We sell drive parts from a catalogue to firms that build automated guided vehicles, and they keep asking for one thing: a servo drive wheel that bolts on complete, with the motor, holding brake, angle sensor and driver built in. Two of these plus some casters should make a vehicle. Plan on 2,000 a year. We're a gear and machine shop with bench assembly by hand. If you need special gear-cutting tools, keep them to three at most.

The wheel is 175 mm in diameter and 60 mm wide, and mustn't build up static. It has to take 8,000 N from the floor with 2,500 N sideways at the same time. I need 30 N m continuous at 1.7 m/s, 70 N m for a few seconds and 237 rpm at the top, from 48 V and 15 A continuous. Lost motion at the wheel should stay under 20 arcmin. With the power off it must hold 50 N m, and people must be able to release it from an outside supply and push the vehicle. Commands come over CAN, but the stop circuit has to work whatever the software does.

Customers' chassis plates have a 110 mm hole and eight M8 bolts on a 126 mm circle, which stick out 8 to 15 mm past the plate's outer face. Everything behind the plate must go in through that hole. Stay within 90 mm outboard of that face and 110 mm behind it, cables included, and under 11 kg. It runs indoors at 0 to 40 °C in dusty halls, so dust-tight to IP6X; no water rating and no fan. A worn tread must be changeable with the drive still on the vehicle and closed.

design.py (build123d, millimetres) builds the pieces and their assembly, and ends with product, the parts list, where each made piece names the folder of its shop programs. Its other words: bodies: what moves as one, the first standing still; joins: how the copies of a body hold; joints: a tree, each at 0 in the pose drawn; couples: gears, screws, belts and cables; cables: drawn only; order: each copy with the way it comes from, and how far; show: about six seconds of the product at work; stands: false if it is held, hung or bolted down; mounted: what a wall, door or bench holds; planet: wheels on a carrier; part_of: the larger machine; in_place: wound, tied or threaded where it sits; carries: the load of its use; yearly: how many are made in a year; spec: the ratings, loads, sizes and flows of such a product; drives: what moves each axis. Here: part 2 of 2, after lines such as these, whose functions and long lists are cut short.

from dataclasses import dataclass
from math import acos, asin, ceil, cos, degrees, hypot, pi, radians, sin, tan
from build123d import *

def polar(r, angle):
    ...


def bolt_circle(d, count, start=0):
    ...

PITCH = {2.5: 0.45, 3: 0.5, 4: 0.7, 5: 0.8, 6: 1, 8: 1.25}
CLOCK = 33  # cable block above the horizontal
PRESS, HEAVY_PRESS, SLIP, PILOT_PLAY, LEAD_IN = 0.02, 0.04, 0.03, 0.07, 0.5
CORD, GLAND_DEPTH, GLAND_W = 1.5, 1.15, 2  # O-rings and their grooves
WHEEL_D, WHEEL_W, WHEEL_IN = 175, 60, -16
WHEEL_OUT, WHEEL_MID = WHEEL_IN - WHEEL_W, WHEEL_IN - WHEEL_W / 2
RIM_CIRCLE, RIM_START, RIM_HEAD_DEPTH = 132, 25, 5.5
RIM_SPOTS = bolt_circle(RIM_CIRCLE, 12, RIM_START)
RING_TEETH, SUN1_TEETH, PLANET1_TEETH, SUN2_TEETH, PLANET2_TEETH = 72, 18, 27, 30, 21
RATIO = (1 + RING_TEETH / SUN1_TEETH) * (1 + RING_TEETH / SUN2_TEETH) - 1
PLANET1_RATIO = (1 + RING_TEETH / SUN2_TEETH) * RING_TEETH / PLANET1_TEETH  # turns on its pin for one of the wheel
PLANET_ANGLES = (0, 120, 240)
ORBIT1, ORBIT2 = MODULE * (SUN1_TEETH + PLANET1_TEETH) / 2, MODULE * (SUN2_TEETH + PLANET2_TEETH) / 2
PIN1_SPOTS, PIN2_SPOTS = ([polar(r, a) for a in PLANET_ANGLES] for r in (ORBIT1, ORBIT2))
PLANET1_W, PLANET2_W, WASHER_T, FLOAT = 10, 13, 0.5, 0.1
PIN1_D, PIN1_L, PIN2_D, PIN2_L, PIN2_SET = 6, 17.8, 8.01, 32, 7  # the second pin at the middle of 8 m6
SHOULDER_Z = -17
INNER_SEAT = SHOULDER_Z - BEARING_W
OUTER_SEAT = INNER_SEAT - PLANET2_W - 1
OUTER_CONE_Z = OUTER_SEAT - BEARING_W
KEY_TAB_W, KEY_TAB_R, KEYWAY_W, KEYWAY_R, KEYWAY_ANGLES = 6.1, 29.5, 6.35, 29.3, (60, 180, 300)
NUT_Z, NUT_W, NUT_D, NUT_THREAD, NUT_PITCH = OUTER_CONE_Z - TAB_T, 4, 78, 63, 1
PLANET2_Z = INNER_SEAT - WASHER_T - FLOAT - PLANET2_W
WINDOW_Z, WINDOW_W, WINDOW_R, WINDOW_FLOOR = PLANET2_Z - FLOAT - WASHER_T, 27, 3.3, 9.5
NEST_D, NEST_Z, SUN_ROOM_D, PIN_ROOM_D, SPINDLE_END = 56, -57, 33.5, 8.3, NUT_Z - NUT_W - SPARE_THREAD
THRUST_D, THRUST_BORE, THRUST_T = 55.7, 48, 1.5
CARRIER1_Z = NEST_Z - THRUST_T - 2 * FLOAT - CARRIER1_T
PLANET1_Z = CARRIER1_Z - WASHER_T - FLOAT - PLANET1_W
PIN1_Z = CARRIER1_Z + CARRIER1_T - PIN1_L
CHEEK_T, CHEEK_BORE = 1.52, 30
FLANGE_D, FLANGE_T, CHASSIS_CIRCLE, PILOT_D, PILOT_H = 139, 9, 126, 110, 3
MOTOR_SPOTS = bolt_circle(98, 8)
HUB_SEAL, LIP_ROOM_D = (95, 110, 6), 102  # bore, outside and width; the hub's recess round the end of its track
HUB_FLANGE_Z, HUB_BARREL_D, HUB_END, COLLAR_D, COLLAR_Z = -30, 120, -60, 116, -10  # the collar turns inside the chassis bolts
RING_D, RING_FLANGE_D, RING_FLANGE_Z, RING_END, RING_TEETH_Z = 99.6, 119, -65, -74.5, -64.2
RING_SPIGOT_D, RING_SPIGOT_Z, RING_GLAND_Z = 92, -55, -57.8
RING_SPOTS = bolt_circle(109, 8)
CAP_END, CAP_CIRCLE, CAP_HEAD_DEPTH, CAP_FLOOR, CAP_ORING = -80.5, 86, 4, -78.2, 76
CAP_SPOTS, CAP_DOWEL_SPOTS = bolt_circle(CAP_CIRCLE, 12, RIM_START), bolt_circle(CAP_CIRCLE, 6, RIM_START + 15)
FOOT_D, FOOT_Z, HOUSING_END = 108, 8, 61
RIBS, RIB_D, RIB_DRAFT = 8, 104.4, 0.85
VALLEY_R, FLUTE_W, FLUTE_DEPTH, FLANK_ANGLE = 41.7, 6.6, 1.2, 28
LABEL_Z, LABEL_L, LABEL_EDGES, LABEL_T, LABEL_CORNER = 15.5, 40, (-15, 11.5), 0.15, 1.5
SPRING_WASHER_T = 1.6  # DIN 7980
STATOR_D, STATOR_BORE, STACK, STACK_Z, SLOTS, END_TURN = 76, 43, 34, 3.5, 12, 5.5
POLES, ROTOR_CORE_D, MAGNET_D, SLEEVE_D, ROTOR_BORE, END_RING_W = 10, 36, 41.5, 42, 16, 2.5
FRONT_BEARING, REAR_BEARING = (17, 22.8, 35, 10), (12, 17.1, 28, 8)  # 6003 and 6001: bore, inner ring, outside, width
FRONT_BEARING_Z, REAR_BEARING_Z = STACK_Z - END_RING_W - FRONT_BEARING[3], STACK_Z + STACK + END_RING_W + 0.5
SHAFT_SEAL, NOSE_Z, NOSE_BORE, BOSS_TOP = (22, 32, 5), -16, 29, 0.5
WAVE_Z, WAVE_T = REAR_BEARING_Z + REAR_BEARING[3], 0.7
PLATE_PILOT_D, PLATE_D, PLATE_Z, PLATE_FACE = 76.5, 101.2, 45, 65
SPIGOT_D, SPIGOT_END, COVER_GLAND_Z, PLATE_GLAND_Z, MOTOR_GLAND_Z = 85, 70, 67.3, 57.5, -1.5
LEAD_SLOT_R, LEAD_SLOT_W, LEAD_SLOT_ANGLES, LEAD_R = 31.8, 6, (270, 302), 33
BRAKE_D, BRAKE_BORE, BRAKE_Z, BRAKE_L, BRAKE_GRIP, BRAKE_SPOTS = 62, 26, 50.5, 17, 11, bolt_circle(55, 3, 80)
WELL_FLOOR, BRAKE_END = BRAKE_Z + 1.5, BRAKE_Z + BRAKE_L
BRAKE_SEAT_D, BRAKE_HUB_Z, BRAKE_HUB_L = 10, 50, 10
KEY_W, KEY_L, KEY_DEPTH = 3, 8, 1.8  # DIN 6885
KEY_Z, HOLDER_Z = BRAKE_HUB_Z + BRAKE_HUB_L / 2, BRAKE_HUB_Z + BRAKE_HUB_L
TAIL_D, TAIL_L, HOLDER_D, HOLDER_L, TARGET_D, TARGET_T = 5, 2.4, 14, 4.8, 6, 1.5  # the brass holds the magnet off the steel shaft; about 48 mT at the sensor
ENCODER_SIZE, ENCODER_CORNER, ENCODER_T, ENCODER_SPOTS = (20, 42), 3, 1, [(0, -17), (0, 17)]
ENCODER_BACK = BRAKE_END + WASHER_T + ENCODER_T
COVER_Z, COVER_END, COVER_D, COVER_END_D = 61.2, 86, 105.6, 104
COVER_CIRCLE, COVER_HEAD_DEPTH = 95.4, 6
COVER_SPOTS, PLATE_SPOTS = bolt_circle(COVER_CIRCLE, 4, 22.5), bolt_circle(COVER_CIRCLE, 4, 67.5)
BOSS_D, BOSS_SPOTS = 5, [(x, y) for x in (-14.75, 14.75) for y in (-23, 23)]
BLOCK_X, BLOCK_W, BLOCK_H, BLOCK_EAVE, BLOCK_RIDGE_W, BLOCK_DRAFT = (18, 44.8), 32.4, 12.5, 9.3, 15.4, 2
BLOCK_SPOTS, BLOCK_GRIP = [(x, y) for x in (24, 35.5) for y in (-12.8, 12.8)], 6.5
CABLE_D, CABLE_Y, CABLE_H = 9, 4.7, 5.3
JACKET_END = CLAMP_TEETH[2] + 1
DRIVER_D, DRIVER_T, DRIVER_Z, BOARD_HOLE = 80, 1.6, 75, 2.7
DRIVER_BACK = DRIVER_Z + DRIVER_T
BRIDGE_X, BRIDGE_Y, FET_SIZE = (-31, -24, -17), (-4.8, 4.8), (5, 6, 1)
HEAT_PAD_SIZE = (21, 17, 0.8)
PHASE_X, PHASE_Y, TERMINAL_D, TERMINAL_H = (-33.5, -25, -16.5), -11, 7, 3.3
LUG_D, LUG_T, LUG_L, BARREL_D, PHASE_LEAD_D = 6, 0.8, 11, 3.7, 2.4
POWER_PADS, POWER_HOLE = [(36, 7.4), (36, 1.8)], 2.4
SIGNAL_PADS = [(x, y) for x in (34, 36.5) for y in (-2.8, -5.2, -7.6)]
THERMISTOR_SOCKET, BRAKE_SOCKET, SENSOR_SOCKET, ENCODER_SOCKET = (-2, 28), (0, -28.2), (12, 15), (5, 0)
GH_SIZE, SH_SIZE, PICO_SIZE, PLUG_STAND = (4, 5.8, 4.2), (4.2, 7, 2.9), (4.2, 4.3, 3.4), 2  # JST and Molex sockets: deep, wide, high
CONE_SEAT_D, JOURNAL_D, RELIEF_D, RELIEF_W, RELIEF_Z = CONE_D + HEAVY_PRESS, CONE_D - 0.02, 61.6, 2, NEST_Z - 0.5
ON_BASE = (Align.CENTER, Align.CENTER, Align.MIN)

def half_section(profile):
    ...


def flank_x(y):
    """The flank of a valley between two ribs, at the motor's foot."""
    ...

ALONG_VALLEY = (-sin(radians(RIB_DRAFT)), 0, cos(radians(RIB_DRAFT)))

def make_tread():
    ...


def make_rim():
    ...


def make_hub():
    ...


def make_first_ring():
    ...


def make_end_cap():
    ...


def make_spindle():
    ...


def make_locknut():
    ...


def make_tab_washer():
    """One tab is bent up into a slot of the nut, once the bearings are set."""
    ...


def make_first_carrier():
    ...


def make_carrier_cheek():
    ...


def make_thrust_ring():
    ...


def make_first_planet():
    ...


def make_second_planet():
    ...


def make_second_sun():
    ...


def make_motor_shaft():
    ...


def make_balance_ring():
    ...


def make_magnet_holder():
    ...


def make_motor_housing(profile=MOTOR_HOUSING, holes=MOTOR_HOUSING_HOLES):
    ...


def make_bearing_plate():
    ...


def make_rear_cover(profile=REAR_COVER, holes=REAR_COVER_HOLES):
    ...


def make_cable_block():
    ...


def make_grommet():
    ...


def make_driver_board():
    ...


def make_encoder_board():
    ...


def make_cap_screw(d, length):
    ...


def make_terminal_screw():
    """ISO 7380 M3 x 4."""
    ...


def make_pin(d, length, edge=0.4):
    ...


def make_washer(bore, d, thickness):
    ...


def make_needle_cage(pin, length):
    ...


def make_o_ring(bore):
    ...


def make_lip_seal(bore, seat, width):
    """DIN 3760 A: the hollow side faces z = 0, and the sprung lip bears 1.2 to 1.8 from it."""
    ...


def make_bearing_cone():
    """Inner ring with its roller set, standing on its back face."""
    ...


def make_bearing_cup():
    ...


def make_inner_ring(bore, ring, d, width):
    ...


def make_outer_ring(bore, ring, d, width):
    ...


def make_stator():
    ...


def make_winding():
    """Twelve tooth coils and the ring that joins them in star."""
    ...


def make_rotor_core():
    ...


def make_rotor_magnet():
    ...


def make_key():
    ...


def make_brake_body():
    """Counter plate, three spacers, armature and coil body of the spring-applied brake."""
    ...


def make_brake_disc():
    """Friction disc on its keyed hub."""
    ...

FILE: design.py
def make_label():
    with BuildPart() as label:
        lean = (LABEL_Z - FOOT_Z) * tan(radians(RIB_DRAFT))
        with BuildSketch(Plane.XY.offset(LABEL_Z)):
            with BuildLine():
                for lift in (-lean, LABEL_T - lean):
                    for edge, fold in zip(LABEL_EDGES, (-FLUTE_W / 2, FLUTE_W / 2)):
                        Line((flank_x(edge) + lift, edge), (flank_x(fold) + lift, fold))
                    ThreePointArc((flank_x(fold) + lift, -fold), (VALLEY_R + 0.4 + lift, 0), (flank_x(fold) + lift, fold))
                for edge in LABEL_EDGES:
                    Line((flank_x(edge) - lean, edge), (flank_x(edge) + LABEL_T - lean, edge))
            make_face()
        extrude(amount=LABEL_L, dir=ALONG_VALLEY)
        with BuildSketch(Plane.YZ):
            with Locations((sum(LABEL_EDGES) / 2, LABEL_Z + LABEL_L / 2)):
                RectangleRounded(LABEL_EDGES[1] - LABEL_EDGES[0] - 0.1, LABEL_L - 0.1, LABEL_CORNER)
        extrude(amount=RIB_D, mode=Mode.INTERSECT)
    return label.part


def make_slab(size):
    with BuildPart() as slab:
        Box(*size, align=ON_BASE)
    return slab.part


def make_socket(deep, wide, high):
    """A side-entry socket with a key slot, its mouth toward +x."""
    with BuildPart() as socket:
        Box(deep, wide, high, align=ON_BASE)
        add(make_plug(deep, wide - PRESS, high - PRESS, 1), mode=Mode.SUBTRACT)
    return socket.part


def make_plug(deep, wide, high, stand):
    with BuildPart() as plug:
        with BuildSketch(Plane.YZ.offset(deep / 2)):
            with Locations((0, high / 2)):
                Rectangle(wide - 1.2, high - 1.2)
            with Locations((wide / 5, high - 0.6)):
                Rectangle(0.8, 0.6)
        extrude(amount=-0.7 * deep)
        with BuildSketch(Plane.YZ.offset(deep / 2)):
            with Locations((0, high / 2)):
                RectangleRounded(wide, high - 0.4, 0.4)
        extrude(amount=stand)
    return plug.part


def make_lug():
    """Ring lug; its barrel lies along +y, on the side of the tongue that faces the board."""
    with BuildPart() as lug:
        with BuildSketch():
            Circle(LUG_D / 2)
            Rectangle(PHASE_LEAD_D, LUG_L, align=(Align.CENTER, Align.MIN))
            Circle(1.6, mode=Mode.SUBTRACT)
        extrude(amount=LUG_T)
        with BuildSketch(Plane.XZ.offset(-LUG_L)):
            with Locations((0, BARREL_D / 2)):
                Circle(BARREL_D / 2)
        extrude(amount=LUG_L / 2)
    return lug.part


def make_power_plug():
    """XT60 with its hood; the cable enters at z = 0."""
    with BuildPart() as plug:
        with BuildSketch() as outline:
            Rectangle(17, POWER_PLUG_T)
            chamfer(outline.vertices().group_by(Axis.X)[-1], 2.5)
        extrude(amount=26)
        with BuildSketch(Plane.XY.offset(26)):
            offset(outline.sketch, -1.2, kind=Kind.INTERSECTION)
            with GridLocations(7.2, 0, 2, 1):
                Circle(1.75, mode=Mode.SUBTRACT)
        extrude(amount=-8, mode=Mode.SUBTRACT)
    return plug.part


def make_signal_plug():
    """M16 to IEC 61076-2-106, six poles; the cable enters at z = 0."""
    with BuildPart() as plug:
        revolve(half_section([(0, 0), (12, 0), (17, 10), (17, 26), (SIGNAL_PLUG_D, 26, LEAD_IN), (SIGNAL_PLUG_D, 35, LEAD_IN), (13.5, 35), (13.5, 43, 0.3),
                              (11.8, 43), (11.8, 36), (0, 36)]), Axis.Z)
        with Locations(*[(x, y, 36) for x, y in [(0, 0), *bolt_circle(7, 6)[1:]]]):
            Cylinder(0.75, 5.5, align=ON_BASE)
        with Locations((5.9, 0, 36)):
            Cylinder(0.7, 6.5, align=ON_BASE)
    return plug.part


# Places
POWER_PLUG_T, SIGNAL_PLUG_D = 10, 18.5
POWER_PLUG_AT, SIGNAL_PLUG_AT = (-108, 15, POWER_PLUG_T / 2), (-88, 15, SIGNAL_PLUG_D / 2)
AXLE = Location((0, 0, WHEEL_D / 2), (90, 0, 0)) * Rot(0, 0, CLOCK)
FLIP = Rot(180, 0, 0)
OUTBOARD, REAR = [0, 1, 0], [0, -1, 0]


def at(z=0, spot=(0, 0), turn=0):
    return AXLE * Pos(*spot, z) * Rot(0, 0, turn)


def planets(orbit, z):
    return [at(z, polar(orbit, a), a) for a in PLANET_ANGLES]


def point(x, y, z):
    return list((AXLE * Pos(x, y, z)).position)


def heading(x, y, z):
    return list((AXLE * Pos(x, y, z)).position - AXLE.position)


PHASE_SPOTS, LUG_Z = [(x, PHASE_Y) for x in PHASE_X], DRIVER_Z - TERMINAL_H - LUG_T
LEAD_SOCKET_AT, BRAKE_SOCKET_AT = [at(DRIVER_Z, spot, 180) * FLIP for spot in (THERMISTOR_SOCKET, BRAKE_SOCKET)]
ENCODER_SOCKETS_AT = [at(ENCODER_BACK, ENCODER_SOCKET), at(DRIVER_Z, SENSOR_SOCKET) * FLIP]

if __name__ == "__main__":
    cone, cup, thrust_ring, balance_ring = make_bearing_cone(), make_bearing_cup(), make_thrust_ring(), make_balance_ring()
    first_planet, second_planet, rotor_magnet, mosfet = make_first_planet(), make_second_planet(), make_rotor_magnet(), make_slab(FET_SIZE)
    first_pin, second_pin, cap_dowel = make_pin(PIN1_D, PIN1_L, 0.2), make_pin(PIN2_D, PIN2_L), make_pin(4, 10)
    first_cage, second_cage = make_needle_cage(PIN1_D, PLANET1_W), make_needle_cage(PIN2_D, PLANET2_W)
    first_washer, second_washer = make_washer(PIN1_D + 0.1, 12, WASHER_T), make_washer(PIN2_D + 0.1, 14, WASHER_T)
    spring_washer, encoder_spacer = make_washer(5.1, 8.8, SPRING_WASHER_T), make_washer(2.7, 6, WASHER_T)
    terminal, lug, terminal_washer, terminal_screw = make_washer(3, TERMINAL_D, TERMINAL_H), make_lug(), make_washer(3.2, 7, WASHER_T), make_terminal_screw()
    rim_screw, motor_screw = make_cap_screw(5, 50), make_cap_screw(5, 12)
    ring_screw, cap_screw = make_cap_screw(4, 12), make_cap_screw(4, 8)
    plate_screw, brake_screw, cover_screw = make_cap_screw(3, 10), make_cap_screw(3, 16), make_cap_screw(3, 25)
    encoder_screw, board_screw, block_screw = make_cap_screw(2.5, 6), make_cap_screw(2.5, 5), make_cap_screw(2.5, 10)
    encoder_socket, encoder_plug = make_socket(*SH_SIZE), make_plug(*SH_SIZE, PLUG_STAND)
    assembly = Compound(children=[
        at() * make_spindle(),  # Spindle-1
        at() * make_tread(),  # Tread-1
        at() * make_rim(),  # Rim-1
        *[at(WHEEL_OUT + RIM_HEAD_DEPTH, spot) * FLIP * rim_screw for spot in RIM_SPOTS],  # Rim screw
        at() * make_hub(),  # Hub-1
        at(COLLAR_Z - HUB_SEAL[2]) * make_lip_seal(*HUB_SEAL),  # Hub seal-1
        at(SHOULDER_Z) * FLIP * cone,  # Bearing cone-1
        at(OUTER_CONE_Z) * cone,  # Bearing cone-2
        at(INNER_SEAT) * cup,  # Bearing cup-1
        at(OUTER_SEAT) * FLIP * cup,  # Bearing cup-2
        at(OUTER_CONE_Z, turn=KEYWAY_ANGLES[1]) * FLIP * make_tab_washer(),  # Tab washer-1
        at(NUT_Z - NUT_W) * make_locknut(),  # Locknut-1
        *[place * second_pin for place in planets(ORBIT2, INNER_SEAT + PIN2_SET - PIN2_L)],  # Second pin
        *[place * second_washer for z in (INNER_SEAT - WASHER_T, WINDOW_Z) for place in planets(ORBIT2, z)],  # Second washer
        *[place * second_cage for place in planets(ORBIT2, PLANET2_Z)],  # Second needle cage
        *[place * second_planet for place in planets(ORBIT2, PLANET2_Z)],  # Second planet
        at(CARRIER1_Z) * make_second_sun(),  # Second sun-1
        at(CARRIER1_Z) * make_first_carrier(),  # First carrier-1
        *[place * first_pin for place in planets(ORBIT1, PIN1_Z)],  # First pin
        *[place * first_washer for z in (CARRIER1_Z - WASHER_T, PIN1_Z + CHEEK_T) for place in planets(ORBIT1, z)],  # First washer
        *[place * first_cage for place in planets(ORBIT1, PLANET1_Z)],  # First needle cage
        *[place * first_planet for place in planets(ORBIT1, PLANET1_Z)],  # First planet
        at(PIN1_Z) * make_carrier_cheek(),  # Carrier cheek-1
        at(NEST_Z - THRUST_T) * thrust_ring,  # Thrust ring-1
        at(CAP_FLOOR + THRUST_T) * FLIP * thrust_ring,  # Thrust ring-2
        at() * make_first_ring(),  # First ring-1
        at(RING_GLAND_Z) * make_o_ring(89.5),  # Ring O-ring-1
        *[at(RING_FLANGE_Z, spot) * FLIP * ring_screw for spot in RING_SPOTS],  # Ring screw
        at() * make_end_cap(),  # End cap-1
        at(RING_END - GLAND_DEPTH / 2) * make_o_ring(CAP_ORING),  # Cap O-ring-1
        *[at(CAP_END + CAP_HEAD_DEPTH, spot) * FLIP * cap_screw for spot in CAP_SPOTS],  # Cap screw
        *[at(RING_END - 4, spot) * cap_dowel for spot in CAP_DOWEL_SPOTS],  # Cap dowel
        at() * make_motor_housing(),  # Motor housing-1
        at(MOTOR_GLAND_Z) * make_o_ring(81.5),  # Motor O-ring-1
        *[at(FOOT_Z, spot) * spring_washer for spot in MOTOR_SPOTS],  # Lock washer
        *[at(FOOT_Z + SPRING_WASHER_T, spot) * motor_screw for spot in MOTOR_SPOTS],  # Motor screw
        at() * make_label(),  # Label-1
        at(NOSE_Z) * make_lip_seal(*SHAFT_SEAL),  # Shaft seal-1
        at(STACK_Z) * make_stator(),  # Stator-1
        at(STACK_Z) * make_winding(),  # Winding-1
        at() * make_motor_shaft(),  # Motor shaft-1
        at(STACK_Z) * make_rotor_core(),  # Rotor core-1
        *[at(STACK_Z, turn=k * 360 / POLES) * rotor_magnet for k in range(POLES)],  # Rotor magnet
        at(STACK_Z) * make_washer(MAGNET_D, SLEEVE_D, STACK),  # Rotor sleeve-1
        at(STACK_Z) * FLIP * balance_ring,  # Balance ring-1
        at(STACK_Z + STACK) * balance_ring,  # Balance ring-2
        at(FRONT_BEARING_Z) * make_inner_ring(*FRONT_BEARING),  # Front bearing inner-1
        at(FRONT_BEARING_Z) * make_outer_ring(*FRONT_BEARING),  # Front bearing outer-1
        at(REAR_BEARING_Z) * make_inner_ring(*REAR_BEARING),  # Rear bearing inner-1
        at(REAR_BEARING_Z) * make_outer_ring(*REAR_BEARING),  # Rear bearing outer-1
        at(WAVE_Z) * make_washer(22.5, 27.2, WAVE_T),  # Wave washer-1
        at() * make_bearing_plate(),  # Bearing plate-1
        at(PLATE_GLAND_Z) * make_o_ring(74),  # Plate O-ring-1
        *[at(PLATE_FACE, spot) * plate_screw for spot in PLATE_SPOTS],  # Plate screw
        at(KEY_Z, (BRAKE_SEAT_D / 2 - KEY_DEPTH, 0)) * make_key(),  # Key-1
        at(BRAKE_Z) * make_brake_body(),  # Brake body-1
        at(BRAKE_HUB_Z) * make_brake_disc(),  # Brake disc-1
        *[at(BRAKE_Z + BRAKE_GRIP, spot) * brake_screw for spot in BRAKE_SPOTS],  # Brake screw
        at(HOLDER_Z) * make_magnet_holder(),  # Magnet holder-1
        at(HOLDER_Z + HOLDER_L - TARGET_T) * make_pin(TARGET_D, TARGET_T, 0.2),  # Encoder magnet-1
        *[at(BRAKE_END, spot) * encoder_spacer for spot in ENCODER_SPOTS],  # Encoder spacer
        at(ENCODER_BACK) * FLIP * make_encoder_board(),  # Encoder board-1
        *[at(ENCODER_BACK, spot) * encoder_screw for spot in ENCODER_SPOTS],  # Encoder screw
        *[place * encoder_socket for place in ENCODER_SOCKETS_AT],  # Encoder socket
        *[place * encoder_plug for place in ENCODER_SOCKETS_AT],  # Encoder plug
        at(DRIVER_BACK) * FLIP * make_driver_board(),  # Driver board-1
        *[at(DRIVER_BACK, (x, y)) * mosfet for x in BRIDGE_X for y in BRIDGE_Y],  # MOSFET
        at(DRIVER_BACK + FET_SIZE[2], (BRIDGE_X[1], 0)) * make_slab(HEAT_PAD_SIZE),  # Thermal pad-1
        *[at(DRIVER_Z - TERMINAL_H, spot) * terminal for spot in PHASE_SPOTS],  # Phase terminal
        *[at(LUG_Z, spot) * lug for spot in PHASE_SPOTS],  # Phase lug
        *[at(LUG_Z - WASHER_T, spot) * terminal_washer for spot in PHASE_SPOTS],  # Terminal washer
        *[at(LUG_Z - WASHER_T, spot) * FLIP * terminal_screw for spot in PHASE_SPOTS],  # Terminal screw
        LEAD_SOCKET_AT * make_socket(*GH_SIZE),  # Lead socket-1
        LEAD_SOCKET_AT * make_plug(*GH_SIZE, PLUG_STAND),  # Lead plug-1
        BRAKE_SOCKET_AT * make_socket(*PICO_SIZE),  # Brake socket-1
        BRAKE_SOCKET_AT * make_plug(*PICO_SIZE, PLUG_STAND),  # Brake plug-1
        *[at(DRIVER_Z, spot) * FLIP * board_screw for spot in BOSS_SPOTS],  # Board screw
        at() * make_rear_cover(),  # Rear cover-1
        at(COVER_GLAND_Z) * make_o_ring(82.5),  # Cover O-ring-1
        *[at(COVER_END - COVER_HEAD_DEPTH, spot) * cover_screw for spot in COVER_SPOTS],  # Cover screw
        at(COVER_END) * make_grommet(),  # Grommet-1
        at(COVER_END) * make_cable_block(),  # Cable block-1
        *[at(COVER_END + BLOCK_GRIP, spot) * block_screw for spot in BLOCK_SPOTS],  # Block screw
        Location(POWER_PLUG_AT, (-90, 0, 0)) * make_power_plug(),  # Power plug-1
        Location(SIGNAL_PLUG_AT, (-90, 0, 0)) * make_signal_plug(),  # Signal plug-1
    ])


def copies(name, last, first=1):
    return [f"{name}-{k}" for k in range(first, last + 1)]


def made(name, material, finish, **more):
    return {name: {"folder": name.lower().replace(" ", "_"), "material": material, "finish": finish, **more}}


def bought(name, what, material, finish, grams, **more):
    return {name: {"bought": what, "material": material, "finish": finish, "grams": grams, **more}}


def standard(name, what, finish=None):
    return {name: {"bought": what, **({"finish": finish} if finish else {})}}


def thread(male, d, pitch, start, end, spot=(0, 0)):
    return {"male": male, "d": d, "pitch": pitch, "from": [*spot, start], "to": [*spot, end]}


def hinge(name, on, z, spot=(0, 0)):
    return {"name": name, "type": "hinge", "on": on, "moves": name, "at": point(*spot, z), "axis": OUTBOARD}


def put(names, side=None, travel=100):
    return {"put": [names] if isinstance(names, str) else names, **({"from": side, "travel": travel} if side else {})}


def wire(d, colour, *stations, plug=None):
    """A lead through (place, direction) stations on the axle's frame, and on to a plug on the floor."""
    through = [["frame", point(*place), heading(*way)] for place, way in stations]
    return {"d": d, "finish": f"{colour} rubber", "through": through + ([["frame", list(plug), OUTBOARD]] if plug else [])}


UP, DOWN, EAST, WEST, SOUTH = (0, 0, 1), (0, 0, -1), (1, 0, 0), (-1, 0, 0), (0, -1, 0)
CABLE_Z = COVER_END + CABLE_H
CABLE_WAY = [((JACKET_END, 0, CABLE_Z), WEST), ((BLOCK_X[0] - 4, 0, CABLE_Z), WEST), ((-42, -3, CABLE_Z + 6), WEST), ((-86, 3, COVER_Z), DOWN)]
WINDING_END, LEDGE_Z, LANE_R = STACK_Z + STACK + END_TURN, PLATE_FACE + 1.1, (35.6, 36.8, 38.4)
LEAD_Z, LEAD_MOUTH, SENSOR_MOUTH = DRIVER_Z - GH_SIZE[2] / 2, GH_SIZE[0] / 2 + PLUG_STAND, SH_SIZE[0] / 2 + PLUG_STAND


def jacket(y, plug):
    return wire(CABLE_D, "black", *[((x, middle + y, z), way) for (x, middle, z), way in CABLE_WAY], plug=plug)


def core(d, colour, y, lift, pad):
    """A core from the end of its jacket down to its pad on the driver board."""
    return wire(d, colour, ((JACKET_END, y, CABLE_Z + lift), (1, 0, -0.6)), ((*pad, DRIVER_BACK), (-0.1, 0, -1)))


# The motor's leads wind round the brake. Unwound, they reach the cover where it lies open beside the lead slot

def wound(r, first, last, low, high):
    """Stations on a helix about the axle."""
    steps, climb = ceil((last - first) / 40), (high - low) / radians(last - first) / r
    angles = [first + (last - first) * k / steps for k in range(steps + 1)]
    return [((*polar(r, a), low + (high - low) * k / steps), (*polar(1, a + 90), climb)) for k, a in enumerate(angles)]


def from_winding(angle, level, bend):
    """Stations from the winding up through the plate's slot, and over to a level."""
    stations = [((*polar(LEAD_R, angle), WINDING_END), UP)]
    for rising, running in (polar(1, turn) for turn in (0, 45, 90)):
        a = angle + degrees(bend * (1 - rising) / LEAD_R)
        stations.append(((*polar(LEAD_R, a), level - bend * (1 - running)), (*polar(running, a + 90), rising)))
    return stations


def phase_lead(k, colour):
    level = WELL_FLOOR + 4 + k * (PHASE_LEAD_D + 0.1)
    return wire(PHASE_LEAD_D, colour, *from_winding(LEAD_SLOT_ANGLES[1] - 2 - 9 * k, level, 9), *wound(LEAD_R, -30, -5, level, level),
                *wound(LEAD_R, 20, 160 - 28 * k, level + 1, BRAKE_END + 1.5), ((PHASE_X[k], PHASE_Y + LUG_L, LUG_Z + BARREL_D / 2), SOUTH))


def thermistor_lead(side):
    x, lift, r = THERMISTOR_SOCKET[0] - LEAD_MOUTH, side * 0.5, (LANE_R[1] - THERMISTOR_SOCKET[1]) / 2
    u_turn = [(polar(r - side * 0.6, a), polar(1, a + 90)) for a in (135, 180, 225, 270)]
    return wire(0.9, "white", *from_winding(LEAD_SLOT_ANGLES[0] + 2 - side, LEDGE_Z + 0.5 + lift, 5), *wound(LANE_R[1], -50, 45, LEDGE_Z + lift, LEDGE_Z + lift),
                *wound(LANE_R[1] - side * 0.4, 65, 85, LEDGE_Z + 2.5 + lift, LEAD_Z - 1.5 + lift),
                *[((x + u, THERMISTOR_SOCKET[1] + r + v, LEAD_Z), (*way, 0)) for (u, v), way in u_turn])


def brake_lead(side):
    x, y, level = BRAKE_SOCKET[0] - PICO_SIZE[0] / 2 - PLUG_STAND, BRAKE_SOCKET[1] + side * 0.6, LEDGE_Z + side * 0.5
    return wire(1, "yellow", ((*polar(BRAKE_D / 2, -30), level), (*polar(1, -10), 0)), *wound(LANE_R[0], -15, 215, level, level),
                ((x - 7, y, LEAD_Z - 2.7 + side * 0.2), (1, 0, 0.4)), ((x, y, DRIVER_Z - PICO_SIZE[2] / 2), EAST))


def encoder_lead():
    low, high, over = ENCODER_BACK + SH_SIZE[2] / 2, DRIVER_Z - SH_SIZE[2] / 2, BRAKE_END + 1
    return wire(1.6, "grey", ((ENCODER_SOCKET[0] + SENSOR_MOUTH, 0, low), EAST), ((27, 4, over), (1, 0.7, 0)), ((*polar(LANE_R[2], 35), over), (*polar(1, 122), 0)),
                *wound(LANE_R[2], 65, 300, LEDGE_Z, LEDGE_Z), ((*polar(LANE_R[2], 335), over), (*polar(1, 68), 0.1)), ((29, 6, low + 0.3), (-0.6, 1, 0.1)),
                ((SENSOR_SOCKET[0] + SENSOR_MOUTH, SENSOR_SOCKET[1], high), WEST))


ALLOY, GEAR_STEEL, ALUMINIUM, DIE_CAST, BEARING_STEEL = ("alloy steel 42CrMo4", "case-hardening steel 16MnCr5", "aluminium 6061-T6", "aluminium A380",
                                                         "bearing steel 100Cr6")
BLACK, PAINT = "blackened steel", "#22242b paint"
STATOR_UNIT = "frameless servo motor stator 76 x 34, 12 slots, 48 V 690 W, 17 A rated, 37.5 A peak, class F, with thermistor"
BRAKE_UNIT = "spring-applied electromagnetic brake 62 x 17, 3.6 N m, 48 V 10 W"
THREE = (1, 2, 3)

product = {
    "name": "Servo drive wheel 175 x 60",
    "yearly": 2000,
    "part_of": "automated guided vehicle",
    "stands": False,
    "mounted": ["Spindle-1"],
    "pieces": {
        **made("Spindle", ALLOY, BLACK, threads=[thread(True, NUT_THREAD, NUT_PITCH, RELIEF_Z, SPINDLE_END + 0.7)]),
        **made("Tread", "rubber", "black rubber"),  # cast antistatic polyurethane, 93 Shore A
        **made("Rim", ALUMINIUM, "aluminium"),
        **made("Hub", ALLOY, BLACK),
        **made("First ring", ALLOY, BLACK),
        **made("End cap", ALUMINIUM, "black anodised aluminium"),
        **made("Locknut", "steel C45", "steel", threads=[thread(False, NUT_THREAD, NUT_PITCH, 0, NUT_W)]),
        **made("Tab washer", "steel DC01", "steel", set=True),
        **made("First carrier", ALLOY, "steel"),
        **made("Carrier cheek", "steel DC01", "steel"),
        **made("Thrust ring", "acetal (POM)", "white plastic"),
        **made("First planet", GEAR_STEEL, "steel"),
        **made("Second planet", GEAR_STEEL, "steel"),
        **made("Second sun", GEAR_STEEL, "steel"),
        **made("Motor shaft", GEAR_STEEL, "steel"),
        **made("Balance ring", "brass C360", "brass"),
        **made("Magnet holder", "brass C360", "brass"),
        **made("Motor housing", DIE_CAST, PAINT),
        **made("Bearing plate", ALUMINIUM, "black anodised aluminium"),
        **made("Rear cover", DIE_CAST, PAINT),
        **made("Cable block", DIE_CAST, PAINT),
        **made("Grommet", "rubber NBR", "black rubber"),
        **made("Driver board", "FR4", "green plastic"),
        **made("Encoder board", "FR4", "green plastic"),
        **bought("Bearing cone", "tapered roller bearing cone LL510749, bore 63.5", BEARING_STEEL, "steel", 180),  # one solid with its rollers
        **bought("Bearing cup", "tapered roller bearing cup LL510710, outside 92.075", BEARING_STEEL, "steel", 75),
        **bought("First needle cage", "needle roller bearing cage K6x9x10", BEARING_STEEL, "steel", 1.3),
        **bought("Second needle cage", "needle roller bearing cage K8x11x13", BEARING_STEEL, "steel", 2.6),
        **bought("First pin", "needle roller NRB 6x17.8, 60 HRC, ground", BEARING_STEEL, "steel", 4),
        **bought("Second pin", "hardened ground pin ISO 8734 8 m6 x 32, 60 HRC", BEARING_STEEL, "steel", 12.6),
        **bought("First washer", "hardened thrust washer 6x12x0.5", "spring steel", "steel", 0.3),
        **bought("Second washer", "hardened thrust washer 8x14x0.5", "spring steel", "steel", 0.4),
        **bought("Hub seal", "radial shaft lip seal 95x110x6 NBR", "rubber NBR", "black rubber", 18),
        **bought("Shaft seal", "radial shaft lip seal 22x32x5 NBR", "rubber NBR", "black rubber", 4),
        **bought("Stator", STATOR_UNIT, "electrical steel", "steel", 510),
        **bought("Winding", STATOR_UNIT, "copper", "copper", 260),
        **bought("Rotor core", "frameless servo motor rotor, lamination stack 36 x 34", "electrical steel", "steel", 204),
        **bought("Rotor magnet", "arc magnet NdFeB N42SH 34 x 10 x 2.7", "NdFeB", "nickel", 7.1),
        **bought("Rotor sleeve", "glass-fibre retaining sleeve 42 x 0.25 x 34", "glass-fibre epoxy", "#c9b26b plastic", 2.3),
        **bought("Wave washer", "wave washer for bearing 6001, 27.2 x 22.5, free height 2", "spring steel", "steel", 0.5),  # flat, at its fitted height
        **bought("Key", "parallel key DIN 6885 A 3x3x8", "steel C45", "steel", 0.5),
        **bought("Brake body", BRAKE_UNIT, "steel", "zinc steel", 265, threads=[thread(False, 2.5, PITCH[2.5], BRAKE_L, BRAKE_L - 5.5, s) for s in ENCODER_SPOTS]),
        **bought("Brake disc", BRAKE_UNIT, "steel", "#5a4634 plastic", 30),  # drawn released; springs clamp it without power
        **bought("Lock washer", "lock washer DIN 7980 M5", "spring steel", BLACK, 0.4),
        **bought("Label", "self-adhesive polyester rating label 40 x 30", "PET", "white plastic", 0.2),
        **bought("MOSFET", "MOSFET BSC040N10NS5, 100 V 100 A", "epoxy", "black plastic", 0.1),
        **bought("Thermal pad", "silicone thermal pad 21 x 17 x 1", "silicone", "#7fa6c9 rubber", 0.8),  # drawn squeezed
        **bought("Phase terminal", "surface-mount screw terminal M3, 7 x 3.3, 50 A", "brass", "tin", 0.9, threads=[thread(False, 3, PITCH[3], 0, TERMINAL_H)]),
        **bought("Phase lug", "crimped ring lug M3 for 2.5 mm2", "copper", "tin", 0.7),
        **bought("Lead socket", "board socket JST SM02B-GHS-TB", "PA6", "white plastic", 0.1),
        **bought("Lead plug", "plug JST GHR-02V-S", "PA6", "white plastic", 0.1),
        **bought("Brake socket", "board socket Molex PicoBlade 53261-0271, 125 V 1 A", "PA6", "white plastic", 0.1),
        **bought("Brake plug", "plug Molex PicoBlade 51021-0200, 125 V 1 A", "PA6", "white plastic", 0.1),
        **bought("Encoder socket", "board socket JST SM05B-SRSS-TB", "PA6", "white plastic", 0.1),
        **bought("Encoder plug", "plug JST SHR-05V-S", "PA6", "white plastic", 0.1),
        **bought("Power plug", "power plug XT60 with hood", "PA6", "yellow plastic", 8),
        **bought("Signal plug", "moulded plug M16, 6 poles, 250 V 5 A", "PA6", "black plastic", 25),
        **standard("Front bearing inner", "BEARING 6003"),
        **standard("Front bearing outer", "BEARING 6003"),
        **standard("Rear bearing inner", "BEARING 6001"),
        **standard("Rear bearing outer", "BEARING 6001"),
        **standard("Encoder magnet", f"MAGNET {TARGET_D}x{TARGET_T}"),  # magnetised across its diameter
        **standard("Ring O-ring", "ORING 89.5x1.5"),
        **standard("Cap O-ring", "ORING 76x1.5"),
        **standard("Motor O-ring", "ORING 81.5x1.5"),
        **standard("Cover O-ring", "ORING 82.5x1.5"),
        **standard("Plate O-ring", "ORING 74x1.5"),
        **standard("Cap dowel", "ISO2338 4x10"),
        **standard("Encoder spacer", "NYLON M2.5"),
        **standard("Terminal washer", "DIN137 M3", "zinc steel"),
        **standard("Terminal screw", "ISO7380 M3x4", "zinc steel"),
        # Cap screws are class 12.9, and 8.8 where zinc plated; every screw is set with medium thread locker
        **standard("Rim screw", "ISO4762 M5x50", BLACK),
        **standard("Motor screw", "ISO4762 M5x12", BLACK),
        **standard("Ring screw", "ISO4762 M4x12", BLACK),
        **standard("Cap screw", "ISO4762 M4x8", BLACK),
        **standard("Plate screw", "ISO4762 M3x10", BLACK),
        **standard("Brake screw", "ISO4762 M3x16", BLACK),
        **standard("Cover screw", "ISO4762 M3x25", BLACK),
        **standard("Encoder screw", "ISO4762 M2.5x6", "zinc steel"),
        **standard("Board screw", "ISO4762 M2.5x5", "zinc steel"),
        **standard("Block screw", "ISO4762 M2.5x10", BLACK),
    },
    # Needle cages and loose thrust rings turn freely; each is listed with the body that it lies on
    "bodies": {
        "frame": ["Spindle-1"],
        "wheel": ["Hub-1", "Tread-1", "Rim-1", "Hub seal-1", "First ring-1", "End cap-1", "Ring O-ring-1", "Cap O-ring-1", "Thrust ring-2", *copies("Bearing cup", 2),
                  *copies("Rim screw", 12), *copies("Ring screw", 8), *copies("Cap screw", 12), *copies("Cap dowel", 6)],
        "carrier": ["First carrier-1", "Second sun-1", "Carrier cheek-1", *copies("First pin", 3), *copies("First washer", 6), *copies("First needle cage", 3)],
        "rotor": ["Motor shaft-1", "Rotor core-1", "Rotor sleeve-1", "Front bearing inner-1", "Rear bearing inner-1", "Key-1", "Brake disc-1", "Magnet holder-1",
                  "Encoder magnet-1", *copies("Rotor magnet", POLES), *copies("Balance ring", 2)],
        **{f"second planet {k}": [f"Second planet-{k}"] for k in THREE},
        **{f"first planet {k}": [f"First planet-{k}"] for k in THREE},
    },
    "joins": [
        ["Tread-1", "Rim-1", "overmould"],
        *[[name, "Hub-1", "press"] for name in ("Bearing cup-1", "Bearing cup-2", "Hub seal-1")],
        *[[name, "Spindle-1", "press"] for name in ("Bearing cone-1", *copies("Second pin", 3))],
        *[[name, "First ring-1", "press"] for name in copies("Cap dowel", 6)],
        *[[name, "First carrier-1", "press"] for name in ("Second sun-1", *copies("First pin", 3))],
        *[[name, "Carrier cheek-1", "press"] for name in copies("First pin", 3)],
        ["Shaft seal-1", "Motor housing-1", "press"],
        ["Stator-1", "Motor housing-1", "press"],  # it drops into the housing at 150 C and is shrunk in
        *[[name, "Motor shaft-1", "press"] for name in ("Rotor core-1", "Front bearing inner-1", "Rear bearing inner-1")],
        *[[name, "Motor shaft-1", "glue"] for name in ("Magnet holder-1", *copies("Balance ring", 2))],
        *[[name, on, "glue"] for name in copies("Rotor magnet", POLES) for on in ("Rotor core-1", "Rotor sleeve-1")],
        ["Encoder magnet-1", "Magnet holder-1", "glue"],
        ["Label-1", "Motor housing-1", "glue"],
        ["Thermal pad-1", "Rear cover-1", "glue"],  # it sticks by its own tack
        ["Encoder socket-1", "Encoder board-1", "solder"],
        *[[name, "Driver board-1", "solder"] for name in ("Encoder socket-2", "Lead socket-1", "Brake socket-1", *copies("Phase terminal", 3), *copies("MOSFET", 6))],
        # Plugs hold by their sprung contacts, the GH plug also by a latch
        *[[f"{kind} plug-{k}", f"{kind} socket-{k}", "press"] for kind, k in (("Lead", 1), ("Brake", 1), ("Encoder", 1), ("Encoder", 2))],
    ],
    "joints": [
        hinge("wheel", "frame", WHEEL_MID),
        hinge("carrier", "frame", CARRIER1_Z),
        hinge("rotor", "frame", STACK_Z),
        *[hinge(f"second planet {k}", "frame", PLANET2_Z + PLANET2_W / 2, spot) for k, spot in zip(THREE, PIN2_SPOTS)],
        *[hinge(f"first planet {k}", "carrier", PLANET1_Z + PLANET1_W / 2, spot) for k, spot in zip(THREE, PIN1_SPOTS)],
    ],
    "couples": [
        *[{"follows": f"second planet {k}", "drive": "wheel", "ratio": RING_TEETH / PLANET2_TEETH, "between": [f"Second planet-{k}", "Hub-1"]} for k in THREE],
        {"follows": "carrier", "drive": "second planet 1", "ratio": -PLANET2_TEETH / SUN2_TEETH, "between": ["Second sun-1", "Second planet-1"]},
        *[{"follows": f"first planet {k}", "drive": "wheel", "ratio": PLANET1_RATIO,
           "between": [f"First planet-{k}", "First ring-1"], "planet": True} for k in THREE],
        {"follows": "rotor", "drive": "first planet 1", "ratio": -RATIO / PLANET1_RATIO, "between": ["Motor shaft-1", "First planet-1"], "planet": True},
    ],
    "drives": [{"joint": "wheel", "by": ["Stator-1", "Rotor core-1"], "rated": 30, "peak": 70, "speed": 237 * 6, "brake": True}],

    # Rails: 48 V (58 at most) from the vehicle's fuse, precharge and contactor, 15 A rated, by the power cable to J1; 12 V 0.3 A from converter U2,
    #   for the gate drivers; 5 V 0.15 A from U3, and isolated 5 V 0.1 A from U6, for CAN; 3.3 V 0.1 A from U4, for controller, amplifiers and encoder.
    # Motor: bridge Q1 to Q6, 17 A rms rated and 37.5 A rms peak, which the controller ends after 10 s; three phase leads on the 50 A terminals J7 to J9.
    # Winding thermistor: two leads on J4.
    # Brake: 48 V 0.2 A, through Q7 (controller) and Q8 (enable) in series, two leads on J5; the outside release supply has a diode and switch Q9 of its own.
    # Encoder: five-core lead on J6. CAN, enable and brake release come by the signal cable to J2.
    # Stop: the vehicle's button drops its contactor and opens enable, which alone holds the gate drivers and Q8 on; the bridge stops and the brake
    #   falls in, whatever the controller does and even while the rolling motor feeds the bus.
    # Braking energy goes to the battery. If that is cut off, comparator U13 makes the same stop at 62 V; a 5 kW suppressor takes what is left in the
    #   winding, and holds the bus under the 100 V that all parts on it are rated for.
    "cables": [
        jacket(CABLE_Y, POWER_PLUG_AT),
        jacket(-CABLE_Y, SIGNAL_PLUG_AT),
        *[core(3, colour, CABLE_Y + side * 1.7, 0, pad) for colour, side, pad in zip(("red", "black"), (1, -1), POWER_PADS)],
        *[core(1.2, colour, -CABLE_Y + (1 - k % 3) * 1.6, 1.6 * (k // 3) - 0.8, SIGNAL_PADS[k])
          for k, colour in enumerate(("orange", "brown", "black", "white", "blue", "green"))],
        *[phase_lead(k, colour) for k, colour in enumerate(("red", "yellow", "black"))],
        *[lead(side) for lead in (thermistor_lead, brake_lead) for side in (-1, 1)],
        encoder_lead(),
    ],
    "order": [
        put("Spindle-1"),
        put("Bearing cone-1", OUTBOARD),
        *[step for k, angle in zip(THREE, PLANET_ANGLES) for step in (
            {"group": f"planet {k}", "steps": [put(f"Second planet-{k}"), put(f"Second needle cage-{k}", REAR), put(f"Second washer-{k}", REAR),
                                               put(f"Second washer-{k + 3}", OUTBOARD)]},
            put(f"@planet {k}", heading(*polar(1, angle), 0), 40),
            put(f"Second pin-{k}", OUTBOARD))],
        {"group": "hub", "steps": [put("Hub-1"), put("Bearing cup-1", REAR), put("Bearing cup-2", OUTBOARD), put("Hub seal-1", REAR)]},
        *[put(names, OUTBOARD) for names in ("@hub", "Bearing cone-2", "Tab washer-1", "Locknut-1")],
        {"group": "housing", "steps": [put("Motor housing-1"), put(["Stator-1", "Winding-1"], REAR), put("Shaft seal-1", OUTBOARD), put("Motor O-ring-1", OUTBOARD)]},
        *[put(names, REAR) for names in ("@housing", copies("Lock washer", 8), copies("Motor screw", 8))],
        {"group": "rotor", "steps": [
            put("Motor shaft-1"),
            *[put(names, REAR) for names in (["Front bearing inner-1", "Front bearing outer-1"], "Balance ring-1", "Rotor core-1", copies("Rotor magnet", POLES),
                                             "Rotor sleeve-1", "Balance ring-2", ["Rear bearing inner-1", "Rear bearing outer-1"])],
            put("Key-1", heading(*EAST), 30)]},
        # The rotor goes in between two centres, one of them through the open gearbox, which hold it off the stator until the plate is on;
        # a sleeve over the sun's teeth leads it through the seal
        put("@rotor", REAR, 150),
        {"group": "plate", "steps": [put("Bearing plate-1"), put("Plate O-ring-1", OUTBOARD)]},
        *[put(names, REAR) for names in ("Wave washer-1", "@plate", copies("Plate screw", 4))],
        put("Thrust ring-1", OUTBOARD),
        {"group": "first stage", "steps": [
            put("First carrier-1"), put("Second sun-1", REAR),
            *[put(names, OUTBOARD) for names in (copies("First pin", 3), copies("First washer", 3), copies("First needle cage", 3), copies("First planet", 3),
                                                 copies("First washer", 6, 4), "Carrier cheek-1")]]},
        put("@first stage", OUTBOARD),  # the planets find the sun in view, while the rotor still turns freely
        {"group": "ring", "steps": [put("First ring-1"), put("Ring O-ring-1", REAR), put(copies("Cap dowel", 6), OUTBOARD)]},
        put("@ring", OUTBOARD),
        put(copies("Ring screw", 8), OUTBOARD),
        {"group": "cap", "steps": [put("End cap-1"), put("Thrust ring-2", REAR), put("Cap O-ring-1", REAR)]},
        put("@cap", OUTBOARD),  # over the gears' grease fill
        put(copies("Cap screw", 12), OUTBOARD),
        *[put(names, REAR) for names in ("Cover O-ring-1", ["Brake body-1", "Brake disc-1"], copies("Brake screw", 3), "Magnet holder-1", "Encoder magnet-1",
                                         copies("Encoder spacer", 2))],
        {"group": "encoder", "steps": [put("Encoder board-1"), put("Encoder socket-1", REAR), put("Encoder plug-1", heading(*EAST), 15)]},
        put("@encoder", REAR),
        put(copies("Encoder screw", 2), REAR),
        {"group": "driver", "steps": [
            put("Driver board-1"), put(copies("MOSFET", 6), REAR), put(["Encoder socket-2", "Lead socket-1", "Brake socket-1", *copies("Phase terminal", 3)], OUTBOARD)]},
        {"group": "cover", "steps": [
            put("Rear cover-1"),
            *[put(names, OUTBOARD) for names in ("Thermal pad-1", "@driver", copies("Board screw", 4))],
            *[put(names, REAR) for names in ("Grommet-1", "Cable block-1", copies("Block screw", 4))],
            # The cover now lies mouth up beside the motor, and takes the lugs and plugs of the motor's leads
            *[put(copies(name, 3), OUTBOARD) for name in ("Phase lug", "Terminal washer", "Terminal screw")],
            *[{"put": names, "path": [heading(slide, 0, 0), heading(0, 0, -20)]} for names, slide in ((["Lead plug-1", "Brake plug-1"], -4), (["Encoder plug-2"], 4))]]},
        put("@cover", REAR),  # turned as it is lowered, so that the leads wind into the trough round the brake
        put(copies("Cover screw", 4), REAR),
        {"group": "tyre", "steps": [put("Rim-1"), {"put": ["Tread-1"], "in_place": "poured"}]},
        put("@tyre", OUTBOARD),
        put(copies("Rim screw", 12), OUTBOARD),
        put("Label-1", heading(*EAST), 60),
        put(["Power plug-1", "Signal plug-1"], [-1, 0, 0], 60),  # they come on their cables, which are soldered in with the driver board
    ],
    "show": [{"move": {"wheel": 360}, "seconds": 3}, {"move": {"wheel": -90}, "seconds": 2.5}, {"move": {"wheel": 0}, "seconds": 1}],
    "carries": [{"on": ["Tread-1"], "newtons": 8000, "way": [0, 0, 1]}],
    "spec": {
        "grams": 9900, "volts": 48, "watts": 720, "ip": 60,  # 48 V x 15 A taken in; IP6X, with no water rating
        "mates": [["Spindle-1", f"PCD {CHASSIS_CIRCLE}"]],
        "loads": [{"on": "Rim-1", "newtons": 2500, "way": OUTBOARD}, {"joint": "wheel", "newton_metres": 70}],
    },
}
